People with a terrace, a small garden or a flat want a chair to lie back in outdoors, which goes behind a door or into a car when the weather turns. We need a folding deck chair for one adult. One person opens it, sets the back while standing beside it, and carries it away alone. It lives outside through the season in sun and showers, and is sometimes used indoors. The surface that one sits on gets dirty and has to come off for washing and go back on with common hand tools.

We make furniture in a small workshop with sawing, planing, CNC routing, turning, tube bending, welding, sewing and finishing. Suppliers nearby offer sheet metal, castings, plastics, timber, textiles, laser cutting and standard hardware.

| Need | Target or limit |
|---|---|
| Yearly volume | 1,500 chairs |
| User | 110 kg, with a strength margin of 1.5 |
| Back settings | At least two, 8° or more apart, all at 35 to 60° to the floor |
| Front edge of the seat | 330 to 480 mm above the floor |
| Width of the sitting surface | 400 mm or more |
| Overall width | 680 mm or less |
| Folded length | 1,500 mm or less |
| Folded thickness, frame | 80 mm or less |
| Mass | 7 kg or less |
| Hand force to open or adjust | 50 N or less |
| Standard | EN 581, outdoor seating |

## Design

**What the sitter does to the frame**

The rated weight is 110 kg, or 1,080 N. I use three cases: a sitter lying back, all the weight on one pair of feet (540 N a foot), and a person perched on the front edge. Lying back, the estimated pull at the head end is about 1,000 N, and the prop is pressed with roughly 600 N a side.

**Decisions**

1. **A hanging cloth, not slats.** Slats over 400 x 1,100 mm, 10 mm thick and a quarter open, take 3.3 litres of wood, or 2.3 kg. The frame's wood is about 7.2 litres, or 5.0 kg at 0.7 kg per litre. Together they pass 7 kg. One layer of woven polyester sailcloth, 1 mm thick and 460 mm wide, takes the slats' place. The estimated 1,000 N pull is 2.2 N per mm of width; whether the cloth, its loops and its seams hold 1.5 times that is to be tested.

2. **Wooden rails, not steel tube.** The rails and bars add up to 8.0 m. In 25 x 1.5 mm steel tube that is 7.0 kg before any cloth, and 140 Nm (decision 5) would stress it to about 230 MPa, with no margin in mild steel. Oiled acacia is light enough, and we can rout it without dies.

3. **Three frames, one inside the next.** Frames of equal width would stack 48 + 40 + 40 = 128 mm thick when folded. Nested, they lie in one plane. The seat frame is innermost, the back frame goes round it and the prop is outermost. The price is width: 464.4 mm inside the seat frame, six rails of 21 mm and four gaps of 2.4 mm make 600 mm, or 607 over the bolt heads.

4. **A prop that folds past the head.** Folded toward the feet, its bar would run into the seat rails. It therefore swings toward the head and must pass the back rails' ends, 884 mm above the main pivot. With the prop's pivot at 426 mm and its bar centred 482 mm further on, the bar clears those ends by 6 mm. This sets the folded length of 1,329 mm.

5. **Rails sized at their holes and notches.** With all the weight on the front feet in the lowest setting, a back rail's foot is 259 mm in front of the pivot: 540 x 259 = 140 Nm. The 40 x 21 mm section, less its 8.3 mm hole, has a modulus of about 5,550 mm³, so it sees 25 MPa. A seat rail is 48 mm deep because notches cut into it. The first notch is worst: 35.1 mm is left there, and with all the weight on the rear feet in the upright setting, 540 N x 284 mm gives 153 Nm and about 36 MPa. Clear acacia bears 75 MPa or more.

6. **Notches in the seat rails set the recline.** Loose pins would have to be lined up on both sides at once. A single prop bar drops into both rails by its own weight. Three notches 72 mm apart put the back at 54.1, 48.6 and 43.4°. Each has a shallow ramp toward the front and a steep face behind. Pulling the back forward lifts the bar up the ramp; the sitter's weight drives it against the face. The last face is undercut by 5°, since no tooth follows to catch the bar.

7. **A round nose on the prop bar.** Its radius is 10 mm and the notch roots are 5 mm, so the nose bears on both flanks and never on the root.

8. **Cross bars kept away from the sitter.** The two stretchers sit near the feet, where they tie the rails clear of the cloth when the chair is open. The front bar is 28 mm thick, against 21 for the other flat bars, because people sit on it: 1,080 N at mid-span gives 1,080 x 464 / 4 = 125 Nm and 27 MPa. Its 12 mm edge radii suit legs and cloth. In the upright setting its crest is 14 mm behind the feet, and the tops of the seat rails' front ends are 4 mm behind them, so weight set down there doesn't tip the chair. With the bar 36 mm further forward, the crest would be 18 mm ahead of the feet, and the chair would tip at an estimated 1,100 N, only 2% above the rated 1,080 N.

9. **A cloth that comes off glued frames.** A closed sleeve couldn't pass the rails. A cloth end held in a groove in the front bar's face would pull 14 mm off its centre and twist its tenons. Instead, each end goes round its bar and ends in five loops. These mesh with four loops on a strip sewn beneath, and a 10 mm rod locks all nine. The sleeve so formed can turn on its bar, so it doesn't wind it.

10. **Rods that can't creep out.** Turning a sleeve brings its rod clear of the rails, which is how the rod goes in. Two small screws then fix each rod to its strip. The head rod is 509 mm long in a 511.2 mm space, so it also centres the cloth. Its ends show for 24.5 mm on each side.

11. **Pivots on a sleeve, not on a thread.** An 8 mm sleeve nut runs through the inner rail and 13.6 mm into the outer one. Its head is sunk flush; on a back rail, a 2 mm head standing in the 2.4 mm gap would nearly rub the seat rail. The bolt's square neck stops it turning. Thread lock holds the setting at which the pivot just turns.

**Making 1,500 a year**

- **Rails and arms:** planed to 21 mm; outline, notches, mortises and holes are CNC-routed. Mortises are round-ended slots, as a cutter leaves them, with 4.5 mm of wood behind.
- **Cross bars:** sawn from moulded stock, with round-ended tenons routed on the ends. Shoulder lengths must match within a frame.
- **Rods:** dowel stock, cross-drilled in a vee jig. The holes are symmetric, so either end can lead.
- **Cloth and strips:** laser-cut, which seals the polyester's edges, then folded and sewn flat.
- **Finish:** each wooden piece is sanded and oiled before gluing; glue faces stay bare.
- **Bought:** M6x25 cup square bolts, M6 sleeve nuts, nylon washers, wood screws, collar-head screws and bonded polyester thread. The metal is stainless, as tannin in the wood would stain plain steel.

**Putting it together**

1. Glue the bars between the rails of each frame with waterproof glue.
2. Nest the seat frame in the back frame, and set the prop outside.
3. Drive a screw through each prop tenon. This frame has only one bar, so two joints hold it together.
4. Hold the washers in the gaps with a forked shim; push in the sleeve nuts, then the bolts.
5. Sew the strips to the cloth, wrap its ends round the bars, slide in the rods and drive the four keeper screws.

**Check against the brief**

| Target | Verdict |
|---|---|
| 1,500 a year | Not shown: routing and sewing need no dies, but the hours per chair must still be worked out against the workshop's capacity |
| 110 kg, margin 1.5 | Missed: a prop bar left on a tooth can slip and drop the sitter, see below. Strength is to be tested; the sections worked above reach about 54 MPa at 1.5 times the load |
| Back settings | Met: three, spanning 10.7°, at 43.4 to 54.1° |
| Seat front | Met: about 363 to 419 mm |
| Sitting width | Met: 460 mm |
| Overall width | Met: 607 mm |
| Folded length | Met: 1,329 mm |
| Folded thickness | Met: about 50 mm |
| Mass | Met: 5.6 kg |
| Hand force | To be tested; estimated at 10 to 30 N |
| Washable surface | Met: four screws and two rods |
| A season outdoors | Open: the materials are chosen for it, but sun on cloth and thread, and damp in the glue and pivots, need a weathering test |
| EN 581 | To be tested |

**A weak spot that must go**

- A prop bar left perched on a tooth can slip. The user must see it drop home, and must adjust the chair empty. Before release, the notched edge must offer the bar no perch, and must catch one set down past the last notch. Recutting the teeth won't do it: the prop presses about 40° off square to the rail, and every tip has a spot that faces this thrust, where friction can hold the nose. Still to be worked out, and not in the model, are a guide that keeps the bar off the tips and a stop past the last notch that survives the blow of a loaded bar.

**A weak spot still open**

- The seat and back frames rely on glue alone at their tenons, for a clean face. The load on these joints must be worked out, and weathered frames tested at 1.5 times it, before release; if the glue falls short, they need screws like the prop's.

**A weak spot I accept**
- Removing the cloth means handling four small screws.

design.py (build123d, millimetres) builds the pieces and their assembly, and ends with product, the parts list, where each made piece names the folder of its shop programs. Its other words: bodies: what moves as one, the first standing still; joins: how the copies of a body hold; joints: a tree, each at 0 in the pose drawn; after: joints that move first; holds_by: the pair that keeps a setting, or hand, or load; lifted: off the floor for this move; stops: copies that meet at the end of a range; order: each copy with the way it comes from, and how far; show: about six seconds of the product at work; along: threaded on before the wire is fixed; prop: only held or worked on; slings: cloth or cord fast to two bodies; seat: steadied by a rider; in_place: wound, tied or threaded where it sits; carries: the load of its use; yearly: how many are made in a year; spec: the ratings, loads, sizes and flows of such a product; tolerances: datums, sizes and fits that matter, by piece.

FILE: design.py
"""Folding deck chair: three nested hardwood frames on four bolted pivots, and a sailcloth sling that two rods lock."""
from math import acos, asin, atan2, degrees, radians, sin, sqrt

from build123d import *


LEFT, RIGHT = 1, -1
WIDTH = 600

# Rails lie along x, measured from their pivot, with the inner face at z = 0
RAIL_T = 21
BACK_D, SEAT_D, ARM_D = 40, 48, 40
BACK_ENDS, SEAT_ENDS, ARM_ENDS = (-378, 884), (-238, 700), (-30, 525)
CROWN_R, CORNER_R, EDGE_R = 55, 3, 2
PROP_AT = 426  # the prop's pivot on the back rail

# Notches in the seat rails, as (depth of the vee, ramp angle, face angle); the prop bar lies in the middle one
OPEN_NOTCH = 14, 15, 75
LAST_NOTCH = 21, 20, 95  # deeper and undercut, since no tooth follows it
NOTCHES = OPEN_NOTCH, OPEN_NOTCH, LAST_NOTCH
NOTCH_AT, NOTCH_PITCH = 376, 72
ROOT_R = 5  # left by the cutter

# Bars lie along x, with their width along y
BAR_W, BAR_T, BAR_R = 45, 21, 4
FRONT_T, FRONT_R = 28, 12
PROP_W = 36
PROP_R = 10  # half-round nose that seats in the notches
HEAD_AT, FOOT_AT, FRONT_AT, PROP_BAR_AT = 845, -324, -200, 482  # the front bar's crest stays behind the feet in every notch
REAR_AT = 625  # rear stretcher
MORTISE_W, MORTISE_T, MORTISE_DEPTH = 32, 14, 16.5  # a round-ended slot
TENON_L, GLUE_GAP, LEAD_IN = 16, 0.2, 1

# Sling: each end is doubled, goes round its bar and meets a loop strip that is sewn under the cloth.
# The two folds interleave like a hinge and a rod locks them, so the sleeve is free to turn on the bar
SLING_W = 460
CLOTH_T, PLY_GAP = 1, 0.1
SAG_AT, SAG_Z, SAG_R = 55, 312, 353  # its lowest point, and its curve there
HEAD_SEAM = 31  # from where the cloth leaves the bar to the first row
FRONT_SEAM = 42
SEAM_END = 20  # flap and strip end so far past the first row
ROW_PITCH, STITCH, ZIGZAG_W, THREAD_W, THREAD_H = 8, 3.5, 5, 1.2, 0.5
HEM_AT = 4
LOOPS, LOOP_PITCH, WINDOW_W, WINDOW_L, WINDOW_R = 4, 105, 55, 8, 4
ROD_D, ROD_L = 10, 463
HEAD_ROD_L = 509  # from back rail to back rail; its ends are left bare beside the sling
ROD_AT, ROD_BELOW, FOLD_R = -12.5, 9, 2  # the rod's place from the first row, and the strip's bend toward it

# Keepers: two DIN 968 collar-head screws fix each rod to the inner loops of its strip, so it can't slide when the sleeve turns
KEEPER_D, KEEPER_PITCH, KEEPER_L, KEEPER_PILOT, KEEPER_HOLE = 2.9, 1.1, 9.5, 2, 3.2
KEEPER_HEAD_D, KEEPER_HEAD_H, COLLAR_D, COLLAR_T = 5.6, 2.4, 7.5, 0.6

# Pivots: a DIN 603 M6 cup square bolt from outside, a flat-headed M6 sleeve nut from inside, a DIN 9021 M8 nylon washer between the rails
BOLT_D, BOLT_PITCH, BOLT_L, HEAD_D, HEAD_H = 6, 1, 25, 16, 3.5
NECK_L, NECK_R, NECK_SEAT = 4, 1.5, 6.2
NUT_HEAD_D, NUT_HEAD_H, NUT_KEY, RECESS_D = 15, 2, 4, 15.5
SLEEVE_D, SLEEVE_L, SLEEVE_TAPPED, PIVOT_HOLE = 8, 35, 20, 8.3
SPACER_D, SPACER_BORE, SPACER_T, PLAY = 24, 8.4, 2, 0.4

# Countersunk wood screws lock the prop's tenons
SCREW_D, SCREW_L, SCREW_HEAD, SCREW_AT = 3.5, 35, 7, 8
PILOT_D, PILOT_DEPTH = 2.6, 31

RAIL_PITCH = RAIL_T + SPACER_T + PLAY
PROP_IN = WIDTH - 2 * RAIL_T  # width inside each frame
BACK_IN = PROP_IN - 2 * RAIL_PITCH
SEAT_IN = BACK_IN - 2 * RAIL_PITCH
PLY, LOOP_R = CLOTH_T + PLY_GAP, (ROD_D + CLOTH_T) / 2

# Each rail's mortises, and its pivot holes: inner ones take the nut's head, outer ones the bolt's neck
BACK_JOINTS = dict(mortises=[FOOT_AT, HEAD_AT], inner=[PROP_AT], outer=[0])
SEAT_JOINTS = dict(mortises=[FRONT_AT, REAR_AT], inner=[0], outer=[])
ARM_JOINTS = dict(mortises=[PROP_BAR_AT], inner=[], outer=[0])


def polar(length, angle):
    return Vector(length, 0).rotate(Axis.Z, angle)


def heading(vector):
    return degrees(atan2(vector.Y, vector.X))


def notch_root(number):
    return Vector(NOTCH_AT + number * NOTCH_PITCH, SEAT_D / 2 - NOTCHES[number][0])


def foot(end, depth):
    """Centre of the rounded corner that a rail stands on."""
    y = depth / 2 - CORNER_R
    x = abs(end) - CROWN_R + sqrt((CROWN_R - CORNER_R) ** 2 - y**2)
    return Vector(x if end > 0 else -x, -y)


def setting(number):
    """Angles from seat rail to back rail and from back rail to prop, with the prop bar in that notch."""
    _, ramp, face = NOTCHES[number]
    half = (180 - ramp - face) / 2
    nose = notch_root(number) + polar(PROP_R / sin(radians(half)), face + half)
    reach = PROP_BAR_AT + PROP_W / 2 - PROP_R
    spread = heading(nose) + degrees(acos((PROP_AT**2 + nose.length**2 - reach**2) / (2 * PROP_AT * nose.length)))
    return spread, heading(nose - polar(PROP_AT, spread)) - spread


SPREAD, PROP_ANGLE = setting(1)
SEAT_ANGLE = -heading(foot(SEAT_ENDS[1], SEAT_D) - foot(BACK_ENDS[0], BACK_D).rotate(Axis.Z, SPREAD))
PIVOT_Z = CORNER_R - foot(SEAT_ENDS[1], SEAT_D).rotate(Axis.Z, SEAT_ANGLE).Y
SEAT = Pos(0, 0, PIVOT_Z) * Rot(SEAT_ANGLE, 0, 0)
BACK = SEAT * Rot(SPREAD, 0, 0)
PROP = BACK * Pos(0, PROP_AT, 0) * Rot(PROP_ANGLE, 0, 0)
HEAD_BAR, FRONT_BAR = BACK * Pos(0, HEAD_AT, 0), SEAT * Pos(0, FRONT_AT, 0) * Rot(0, 0, 180)  # +y is away from the sitter


def rail_outline(ends, depth, notches=()):
    with BuildSketch() as outline:
        with Locations((sum(ends) / 2, 0)):
            Rectangle(ends[1] - ends[0], depth)
            SlotOverall(ends[1] - ends[0], 2 * CROWN_R, mode=Mode.INTERSECT)  # crowned ends
        for number, (deep, ramp, face) in enumerate(notches):
            lips = [notch_root(number) + polar(deep / sin(radians(a)), a) for a in (face, 180 - ramp)]
            Polygon(notch_root(number), *lips, align=None, mode=Mode.SUBTRACT)
        if notches:
            fillet(outline.vertices().filter_by_position(Axis.Y, 0, depth / 2 - 1), ROOT_R)
        fillet(outline.vertices().group_by(Axis.Y)[0] + outline.vertices().group_by(Axis.Y)[-1], CORNER_R)
    return outline.sketch


def rail(outline, mortises, inner, outer):
    with BuildPart() as body:
        extrude(outline, RAIL_T, dir=(0, 0, -1))
        fillet(body.edges().group_by(Axis.Z)[0] + body.edges().group_by(Axis.Z)[-1], EDGE_R)
        with BuildSketch(), Locations(*[(x, 0) for x in mortises]):
            SlotOverall(MORTISE_W, MORTISE_T)
        extrude(amount=-MORTISE_DEPTH, mode=Mode.SUBTRACT)
        for x in inner:
            with Locations((x, 0)):
                CounterBoreHole(PIVOT_HOLE / 2, RECESS_D / 2, NUT_HEAD_H)
        for x in outer:
            with Locations((x, 0)):
                Hole(PIVOT_HOLE / 2, RAIL_T - NECK_L)
            with BuildSketch(Plane.XY.offset(-RAIL_T)), Locations((x, 0)):
                RectangleRounded(NECK_SEAT, NECK_SEAT, NECK_R)
            extrude(amount=NECK_L, mode=Mode.SUBTRACT)
    return body.part


def handed(part, hand):
    return part if hand == LEFT else part.mirror(Plane.XZ)


def make_back_rail():
    return rail(rail_outline(BACK_ENDS, BACK_D), **BACK_JOINTS)


def make_seat_rail(hand):
    return handed(rail(rail_outline(SEAT_ENDS, SEAT_D, NOTCHES), **SEAT_JOINTS), hand)


def make_prop_arm(hand):
    with BuildPart() as arm:
        add(rail(rail_outline(ARM_ENDS, ARM_D), **ARM_JOINTS))
        with Locations(Plane((PROP_BAR_AT, -ARM_D / 2, -SCREW_AT), z_dir=(0, -1, 0))):
            Hole(PILOT_D / 2, PILOT_DEPTH)
            CounterSinkHole(SCREW_D / 2, SCREW_HEAD / 2, ARM_D / 2, 90)
    return handed(arm.part, hand)


def cross_bar(length, section):
    """A bar with its round-ended tenons; length is taken between the shoulders."""
    with BuildPart() as bar:
        extrude(Plane.YZ * section, length / 2, both=True)
        with BuildSketch(Plane.YZ):
            SlotOverall(MORTISE_W - GLUE_GAP, MORTISE_T - GLUE_GAP)
        extrude(amount=length / 2 + TENON_L, both=True)
        chamfer(bar.edges().group_by(Axis.X)[0] + bar.edges().group_by(Axis.X)[-1], LEAD_IN)
    return bar.part


def make_head_bar():
    return cross_bar(BACK_IN, RectangleRounded(BAR_W, BAR_T, BAR_R))


def make_foot_stretcher():
    return make_head_bar()


def make_front_bar():
    return cross_bar(SEAT_IN, RectangleRounded(BAR_W, FRONT_T, FRONT_R))


def make_rear_stretcher():
    return cross_bar(SEAT_IN, RectangleRounded(BAR_W, BAR_T, BAR_R))


def prop_section():
    with BuildSketch() as section:
        SlotOverall(PROP_W, 2 * PROP_R)
        RectangleRounded(PROP_W / 2, 2 * PROP_R, EDGE_R, align=(Align.MAX, Align.CENTER))
    return section.sketch


def make_prop_bar():
    with BuildPart() as bar:
        add(cross_bar(PROP_IN, prop_section()))
        with GridLocations(PROP_IN + 2 * SCREW_AT, 0, 2, 1):
            Hole(PILOT_D / 2)
    return bar.part


def dowel(length):
    with BuildPart() as rod:
        Cylinder(ROD_D / 2, length, rotation=(0, 90, 0))
        with Locations(*KEEPERS):
            Hole(KEEPER_PILOT / 2)
    return rod.part


def make_head_rod():
    return dowel(HEAD_ROD_L)


def make_sling_rod():
    return dowel(ROD_L)


def cloth_line(circles):
    """A cloth's middle line, straights and arcs in turn, round circles given as (centre, radius).
    The radius is positive where the line turns left."""
    lines = []
    for (c0, r0), (c1, r1) in zip(circles, circles[1:]):
        right = heading(c1 - c0) - degrees(asin((r1 - r0) / (c1 - c0).length)) - 90
        lines.append(Edge.make_line(c0 + polar(r0, right), c1 + polar(r1, right)))
    path = lines[:1]
    for line, following in zip(lines, lines[1:]):
        path += [Edge.make_tangent_arc(line @ 1, line % 1, following @ 0), following]
    return path


def cut_short(path, first, last):
    """The path with its first and last straights cut to these lengths."""
    return [path[0].trim(1 - first / path[0].length, 1), *path[1:-1], path[-1].trim(0, last / path[-1].length)]


def on_cloth(edge, at):
    """The frame at a point of a middle line: y runs along it, z out to its left."""
    point, along = (Plane.YZ.from_local_coords(v) for v in (edge @ at, edge % at))
    return Plane(point, x_dir=(1, 0, 0), z_dir=Vector(1, 0, 0).cross(along)).location


def in_profile(frame, y=0, z=0):
    return Plane.YZ.to_local_coords((frame * Pos(0, y, z)).position)


def corners(bar, thickness, radius):
    """The four edges of a bar that the outer ply runs round, from the sitter's side, as (centre, radius)."""
    y, z = BAR_W / 2 - radius, thickness / 2 - radius
    return [(in_profile(bar, *centre), radius + CLOTH_T / 2 + PLY) for centre in ((-y, z), (y, z), (y, -z), (-y, -z))]


# The sling is followed from front to head, with its face on the left
FRONT_EDGES, HEAD_EDGES = corners(FRONT_BAR, FRONT_T, FRONT_R), corners(HEAD_BAR, BAR_T, BAR_R)
SAG = Vector(SAG_AT, SAG_Z + SAG_R)
SEAT_RUN, _, BACK_RUN = cloth_line([(FRONT_EDGES[0][0], -FRONT_EDGES[0][1]), (SAG, SAG_R), (HEAD_EDGES[0][0], -HEAD_EDGES[0][1])])
SEAMS = [on_cloth(BACK_RUN, 1) * Rot(0, 0, 180) * Pos(0, HEAD_SEAM, 0), on_cloth(SEAT_RUN, 0) * Pos(0, FRONT_SEAM, 0)]  # +y is toward the sitter
UNDER_FLAP = Pos(0, 0, -PLY - CLOTH_T)
IN_STRIP = Pos(0, ROD_AT, -ROD_BELOW)
ROD = UNDER_FLAP * IN_STRIP
KEEPERS = [Pos(x * LOOP_PITCH / 2, 0, -ROD_D / 2 - CLOTH_T) * Rot(180, 0, 0) for x in (-1, 1)]  # from the rod's middle; the heads face away from the sitter


def sleeve(edges, seam):
    """The circles from the flap's end round the bar to the rod, and back over the flap."""
    return [(c, r - PLY) for c, r in edges] + [(in_profile(seam * ROD), -LOOP_R)] + [(c, -r) for c, r in edges[::-1]]


def sling_path():
    under = SAG, -SAG_R - PLY
    circles = [under, *sleeve(FRONT_EDGES, SEAMS[1]), (SAG, SAG_R), *sleeve(HEAD_EDGES, SEAMS[0])[::-1], under]
    return cut_short(cloth_line(circles), FRONT_SEAM + SEAM_END, HEAD_SEAM + SEAM_END)


def strip_path():
    fold, rod = Vector(-ZIGZAG_W / 2, -PLY - FOLD_R), Vector(ROD_AT, -ROD_BELOW)
    return cloth_line([(Vector(SEAM_END, 0), 0), (fold, FOLD_R + PLY), (rod, LOOP_R), (fold, -FOLD_R), (Vector(SEAM_END, -PLY), 0)])


def rod_folds(path):
    """The numbers of the arcs that go round a rod."""
    return [n for n in range(1, len(path), 2) if abs(path[n].radius - LOOP_R) < 0.01]


def cloth(path, windows):
    """A band along the path; each fold round a rod has windows for the loops of its mate."""
    with BuildPart() as band:
        with BuildSketch(Plane.YZ):
            trace(path, CLOTH_T)
        extrude(amount=SLING_W / 2, both=True, dir=(1, 0, 0))
        for n in rod_folds(path):
            with BuildPart(mode=Mode.PRIVATE) as window:
                with BuildSketch(Plane.YZ):
                    trace(path[n], 2 * CLOTH_T)
                extrude(amount=WINDOW_W / 2, both=True, dir=(1, 0, 0))
                with BuildSketch(on_cloth(path[n], 0) * Rot(0, 0, 180), on_cloth(path[n], 1)) as ends:
                    Rectangle(WINDOW_W, WINDOW_L, align=(Align.CENTER, Align.MIN))
                    fillet(ends.vertices().group_by(Axis.Y)[-1], WINDOW_R)
                extrude(amount=CLOTH_T, both=True)
            with GridLocations(LOOP_PITCH, 0, windows, 1):
                add(window.part, mode=Mode.SUBTRACT)
    return band.part


def zigzag(path):
    """A row of stitches along a middle line, drawn half into the face of the cloth."""
    line = Wire(path)
    count = round(line.length / STITCH)
    with BuildPart() as row:
        for n in range(count + 1):
            with BuildSketch(on_cloth(line, n / count) * Pos(ZIGZAG_W * (n % 2 - 0.5), 0, CLOTH_T / 2) * Rot(90, 0, 0)):
                Polygon((-THREAD_W / 2, -THREAD_H / 2), (THREAD_W / 2, -THREAD_H / 2), (0, THREAD_H / 2), align=None)
        loft(ruled=True)
    return row.part


def make_sling():
    path = sling_path()
    front, head = rod_folds(path)
    with BuildPart() as sling:
        add(cloth(path, LOOPS))
        with GridLocations(SLING_W - 2 * HEM_AT, 0, 2, 1):
            add(zigzag(path[front + 4:head - 3]))
    return sling.part


def make_loop_strip():
    with BuildPart() as strip:
        add(cloth(strip_path(), LOOPS + 1))
        with Locations(*[IN_STRIP * keeper for keeper in KEEPERS]):
            Hole(KEEPER_HOLE / 2, ROD_D / 2)
    return strip.part


def make_seam_thread():
    """One row through cloth, flap and both legs of the strip, tacked round the edges."""
    plies, half = 2 * (CLOTH_T + PLY), SLING_W / 2 + THREAD_H / 2
    with BuildPart() as thread:
        add(zigzag([Edge.make_line((-half, 0), (half, 0))]))
        mirror(about=Plane.XY.offset((CLOTH_T - plies) / 2))
        with Locations((0, 0, (CLOTH_T - plies) / 2)), GridLocations(0, 2 * half, 1, 2):
            Box(ZIGZAG_W + 2 * THREAD_W, THREAD_H, plies + 2 * THREAD_H)
    return thread.part


def make_pivot_bolt():
    with BuildPart() as bolt:
        with BuildSketch(Plane.XZ):
            with BuildLine():
                Polyline((0, HEAD_H), (0, -BOLT_L), (BOLT_D / 2, -BOLT_L), (BOLT_D / 2, 0), (HEAD_D / 2, 0))
                TangentArc((0, HEAD_H), (HEAD_D / 2, 0), tangent=(1, 0))
            make_face()
        revolve(axis=Axis.Z)
        with BuildSketch():
            RectangleRounded(BOLT_D, BOLT_D, NECK_R)
        extrude(amount=-NECK_L)
    return bolt.part


def make_sleeve_nut():
    with BuildPart() as nut:
        Cylinder(NUT_HEAD_D / 2, NUT_HEAD_H, align=(Align.CENTER, Align.CENTER, Align.MIN))
        chamfer(nut.edges().sort_by(Axis.Z)[-1], NUT_HEAD_H / 4)
        Cylinder(SLEEVE_D / 2, SLEEVE_L, align=(Align.CENTER, Align.CENTER, Align.MAX))
        with Locations(Plane((0, 0, -SLEEVE_L), z_dir=(0, 0, -1))):
            Hole(BOLT_D / 2, SLEEVE_TAPPED)
        with BuildSketch(Plane.XY.offset(NUT_HEAD_H)):
            RegularPolygon(NUT_KEY / 2, 6, major_radius=False)
        extrude(amount=-NUT_KEY, mode=Mode.SUBTRACT)
    return nut.part


def make_spacer_washer():
    with BuildPart() as washer:
        with BuildSketch():
            Circle(SPACER_D / 2)
            Circle(SPACER_BORE / 2, mode=Mode.SUBTRACT)
        extrude(amount=SPACER_T)
    return washer.part


def make_screw():
    head_h, point = (SCREW_HEAD - SCREW_D) / 2, 1.2 * SCREW_D
    with BuildPart() as screw:
        with BuildSketch(Plane.XZ):
            Polygon((0, 0), (0, -SCREW_L), (SCREW_D / 2, point - SCREW_L), (SCREW_D / 2, -head_h), (SCREW_HEAD / 2, 0), align=None)
        revolve(axis=Axis.Z)
        for turn in 0, 90:  # cross recess
            Box(SCREW_D, SCREW_D / 4, 2 * head_h, rotation=(0, 0, turn), mode=Mode.SUBTRACT)
    return screw.part


def make_keeper_screw():
    with BuildPart() as screw:
        with BuildSketch(Plane.XZ) as half:
            Polygon((0, 0), (0, -KEEPER_L), (KEEPER_D / 2, 2 * KEEPER_PITCH - KEEPER_L), (KEEPER_D / 2, 0), align=None)
            Rectangle(COLLAR_D / 2, COLLAR_T, align=Align.MIN)
            Rectangle(KEEPER_HEAD_D / 2, KEEPER_HEAD_H, align=Align.MIN)
            fillet(half.vertices().group_by(Axis.Y)[-1].sort_by(Axis.X)[-1], KEEPER_HEAD_H / 2)
        revolve(axis=Axis.Z)
        with Locations((0, 0, KEEPER_HEAD_H)):
            for turn in 0, 90:  # cross recess
                Box(KEEPER_D, KEEPER_D / 4, KEEPER_HEAD_H, rotation=(0, 0, turn), mode=Mode.SUBTRACT)
    return screw.part


def side(hand, inside):
    """The inner face of a frame's left or right rail."""
    return Plane((-hand * inside / 2, 0, 0), x_dir=(0, 1, 0), z_dir=(hand, 0, 0)).location


if __name__ == "__main__":
    back_rail, keeper, strip, thread = make_back_rail(), make_keeper_screw(), make_loop_strip(), make_seam_thread()
    bolt, nut, washer, screw = make_pivot_bolt(), make_sleeve_nut(), make_spacer_washer(), make_screw()
    pivots = [frame * side(hand, inside) for frame, inside in ((BACK, BACK_IN), (PROP, PROP_IN)) for hand in (LEFT, RIGHT)]
    flip = Rot(180, 0, 0)
    assembly = Compound(children=[
        SEAT * side(LEFT, SEAT_IN) * make_seat_rail(LEFT),  # Left seat rail-1
        SEAT * side(RIGHT, SEAT_IN) * make_seat_rail(RIGHT),  # Right seat rail-1
        FRONT_BAR * make_front_bar(),  # Front bar-1
        SEAT * Pos(0, REAR_AT, 0) * make_rear_stretcher(),  # Rear stretcher-1
        *[BACK * side(hand, BACK_IN) * back_rail for hand in (LEFT, RIGHT)],  # Back rail
        HEAD_BAR * make_head_bar(),  # Head bar-1
        BACK * Pos(0, FOOT_AT, 0) * make_foot_stretcher(),  # Foot stretcher-1
        PROP * side(LEFT, PROP_IN) * make_prop_arm(LEFT),  # Left prop arm-1
        PROP * side(RIGHT, PROP_IN) * make_prop_arm(RIGHT),  # Right prop arm-1
        PROP * Pos(0, PROP_BAR_AT, 0) * make_prop_bar(),  # Prop bar-1
        *[PROP * Pos(x * (PROP_IN / 2 + SCREW_AT), PROP_BAR_AT, -ARM_D / 2) * flip * screw for x in (-1, 1)],  # Tenon screw
        *[pivot * Pos(0, 0, -RAIL_T) * flip * bolt for pivot in pivots],  # Pivot bolt
        *[pivot * washer for pivot in pivots],  # Spacer washer
        *[pivot * Pos(0, 0, RAIL_PITCH - NUT_HEAD_H) * nut for pivot in pivots],  # Sleeve nut
        Location() * make_sling(),  # Sling-1
        *[seam * UNDER_FLAP * strip for seam in SEAMS],  # Loop strip
        *[seam * Pos(0, y, 0) * Rot(0, 0, 90) * thread for seam in SEAMS for y in (0, ROW_PITCH)],  # Seam thread
        SEAMS[0] * ROD * make_head_rod(),  # Head rod-1
        SEAMS[1] * ROD * make_sling_rod(),  # Sling rod-1
        *[seam * ROD * place * keeper for seam in SEAMS for place in KEEPERS],  # Keeper screw
    ])


def copies(name, *numbers):
    return [f"{name}-{n}" for n in numbers]


def pivot_parts(*numbers):
    return [copy for name in ("Pivot bolt", "Spacer washer", "Sleeve nut") for copy in copies(name, *numbers)]


WOOD = "acacia"
STAINLESS = {"material": "stainless steel 304", "finish": "stainless steel"}
SAILCLOTH = {"material": "fabric", "finish": "#ebe6e0 fabric"}  # woven polyester
PIVOT_THREAD = {"d": BOLT_D, "pitch": BOLT_PITCH}
HEAD_LOOPS, FRONT_LOOPS = ["Loop strip-1", *copies("Seam thread", 1, 2)], ["Loop strip-2", *copies("Seam thread", 3, 4)]
FRAMES = {  # rails, then the bars that are glued between them
    "seat": (["Left seat rail-1", "Right seat rail-1"], ["Front bar-1", "Rear stretcher-1"]),
    "back": (["Back rail-1", "Back rail-2"], ["Head bar-1", "Foot stretcher-1"]),
    "prop": (["Left prop arm-1", "Right prop arm-1"], ["Prop bar-1"]),
}
LIFT = 2  # the back is pulled forward so far to free the prop bar from its notch
HIGH_SPREAD, (LOW_SPREAD, LOW_PROP) = setting(0)[0], setting(2)
PAST_FLAT = 13  # folded so far beyond flat, the rear stretcher draws the sling taut
RECLINE_END, PROP_ENDS = 101.7, (-11.9, 274.0)  # where the foot stretcher, and the prop bar, meet the seat rails

product = {
    "name": "Folding deck chair",
    "yearly": 1500,

    "pieces": {
        **{name: {"folder": name.lower().replace(" ", "_"), "material": WOOD, "finish": WOOD} for name in (
            "Left seat rail", "Right seat rail", "Front bar", "Rear stretcher", "Back rail", "Head bar",
            "Foot stretcher", "Left prop arm", "Right prop arm", "Prop bar", "Head rod", "Sling rod")},
        **{name: {"folder": name.lower().replace(" ", "_"), **SAILCLOTH} for name in ("Sling", "Loop strip")},
        "Seam thread": {"bought": "bonded polyester thread V92", "material": "fabric", "finish": "white fabric"},
        "Pivot bolt": {"bought": f"DIN 603 cup square bolt M{BOLT_D}x{BOLT_L}, thread lock", **STAINLESS,
                       "threads": [{"male": True, **PIVOT_THREAD, "from": [0, 0, -NECK_L], "to": [0, 0, -BOLT_L]}]},
        "Spacer washer": {"bought": "DIN 9021 nylon washer M8", "material": "PA6", "finish": "white plastic"},
        # Tightened until the pivot just turns; medium thread lock keeps that setting, and wear can be taken up
        "Sleeve nut": {"bought": f"flat head sleeve nut M{BOLT_D}x{SLEEVE_L}", **STAINLESS,
                       "threads": [{"male": False, **PIVOT_THREAD, "from": [0, 0, -SLEEVE_L], "to": [0, 0, SLEEVE_TAPPED - SLEEVE_L]}]},
        "Tenon screw": {"bought": f"WOOD {SCREW_D}x{SCREW_L}", **STAINLESS},
        "Keeper screw": {"bought": f"DIN 968 collar-head tapping screw {KEEPER_D}x{KEEPER_L}", **STAINLESS,
                         "threads": [{"male": True, "d": KEEPER_D, "pitch": -KEEPER_PITCH, "from": [0, 0, 0], "to": [0, 0, -KEEPER_L]}]},
    },
    # The sling hangs from both frames, and each washer is free to turn by itself
    "bodies": {
        "seat": sum(FRAMES["seat"], ["Sling-1", *FRONT_LOOPS, "Sling rod-1"]) + copies("Keeper screw", 3, 4),
        "back": sum(FRAMES["back"], [*HEAD_LOOPS, "Head rod-1"]) + copies("Keeper screw", 1, 2) + pivot_parts(1, 2),
        "prop": sum(FRAMES["prop"], copies("Tenon screw", 1, 2)) + pivot_parts(3, 4),
    },
    "joins": [[bar, end, "glue"] for rails, bars in FRAMES.values() for bar in bars for end in rails]  # waterproof glue
             + [[f"Pivot bolt-{n}", f"Sleeve nut-{n}", "glue"] for n in (1, 2, 3, 4)]  # thread lock
             + [[copy, "Sling-1", "sew"] for copy in HEAD_LOOPS + FRONT_LOOPS]
             + [[thread, strip, "sew"] for strip, *threads in (HEAD_LOOPS, FRONT_LOOPS) for thread in threads],
    "joints": [
        # Between notches the feet slide on the floor and the prop is only raised clear; folding needs the lift and the whole swing
        {"name": "recline", "type": "hinge", "on": "seat", "moves": "back", "at": BACK.position, "axis": [1, 0, 0],
         "range": [-SPREAD - PAST_FLAT, RECLINE_END], "after": {"prop": -PROP_ANGLE}, "lifted": True, "holds_by": ["Prop bar-1", "Right seat rail-1"]},
        # A hand swings the prop with the back pulled forward; once the back is let down, the notch holds it
        {"name": "prop", "type": "hinge", "on": "back", "moves": "prop", "at": PROP.position, "axis": [1, 0, 0],
         "range": PROP_ENDS, "after": {"recline": HIGH_SPREAD - SPREAD + LIFT}, "holds_by": "hand"},
    ],
    "stops": [{"joint": "recline", "at": RECLINE_END, "between": ["Foot stretcher-1", "Right seat rail-1"]},
              *[{"joint": "prop", "at": end, "between": ["Prop bar-1", "Right seat rail-1"]} for end in PROP_ENDS]],
    "slings": [["Sling-1", "back", "seat"]],
    "order": [
        *[{"group": f"{name} frame", "steps": [
            {"put": rails[:1]},
            {"put": bars, "from": [1, 0, 0], "travel": 30},
            {"put": rails[1:], "from": [1, 0, 0], "travel": 30}]} for name, (rails, bars) in FRAMES.items()],
        {"put": ["@seat frame"]},
        {"put": ["@back frame"], "from": [0, -1, 0], "travel": 900},
        {"put": ["@prop frame"], "from": [0, 1, 2], "travel": 700},
        {"put": copies("Tenon screw", 1, 2), "from": -Plane(PROP).z_dir, "travel": 50},
        # A forked shim holds each washer in its gap until the sleeve is through
        {"put": copies("Spacer washer", 1, 2, 3, 4), "from": [0, 0, 1], "travel": 60},
        {"put": copies("Sleeve nut", 1, 3), "from": [1, 0, 0], "travel": 50},
        {"put": copies("Sleeve nut", 2, 4), "from": [-1, 0, 0], "travel": 50},
        {"put": copies("Pivot bolt", 1, 3), "from": [-1, 0, 0], "travel": 30},
        {"put": copies("Pivot bolt", 2, 4), "from": [1, 0, 0], "travel": 30},
        {"group": "sling", "steps": [  # sewn flat, before it meets the frame
            {"put": ["Sling-1"]},
            *[{"put": [f"Loop strip-{n}"], "from": Plane(seam).y_dir - Plane(seam).z_dir, "travel": 40} for n, seam in enumerate(SEAMS, 1)],
            {"put": copies("Seam thread", 1, 2, 3, 4), "in_place": "threaded"}]},
        # Each end is laid round its bar and turned until the loops stand clear of the rails, and the rod is slid in
        {"put": ["@sling"], "in_place": "wound"},
        {"put": ["Head rod-1", "Sling rod-1"], "along": "Sling-1"},
        *[{"put": copies("Keeper screw", *pair), "from": -Plane(seam).z_dir, "travel": 20} for pair, seam in zip(((1, 2), (3, 4)), SEAMS)],
    ],
    "show": [
        {"move": {"recline": LIFT}, "seconds": 0.3},
        {"move": {"prop": 30}, "seconds": 0.5},
        {"move": {"recline": LOW_SPREAD - SPREAD + LIFT}, "seconds": 0.5},
        {"move": {"prop": LOW_PROP - PROP_ANGLE}, "seconds": 0.4},
        {"move": {"recline": LOW_SPREAD - SPREAD}, "seconds": 0.4},
        {"move": {"recline": LOW_SPREAD - SPREAD + LIFT}, "seconds": 0.3},
        {"move": {"prop": -PROP_ANGLE}, "seconds": 0.8},
        {"move": {"recline": -SPREAD}, "seconds": 1.1},
        {"move": {"recline": LIFT}, "seconds": 1.1},
        {"move": {"prop": 0}, "seconds": 0.8},
        {"move": {"recline": 0}, "seconds": 0.3},
    ],
    "carries": [{"on": ["Sling-1"], "newtons": 1080}],  # a sitter of 110 kg
    "tolerances": {  # the frames nest by these lengths; a bar's second shoulder is cut from a stop under its first
        name: {"datums": [[-length / 2, 0, BAR_T / 2 - EDGE_R]], "features": [{"at": [length / 2, 0, BAR_T / 2 - EDGE_R], "place": 0.3}]}
        for name, length in (("Prop bar", PROP_IN), ("Head bar", BACK_IN), ("Foot stretcher", BACK_IN), ("Front bar", SEAT_IN), ("Rear stretcher", SEAT_IN))},
    "spec": {"use": "outdoor", "size": [None, 607, None], "grams": 5550},
}
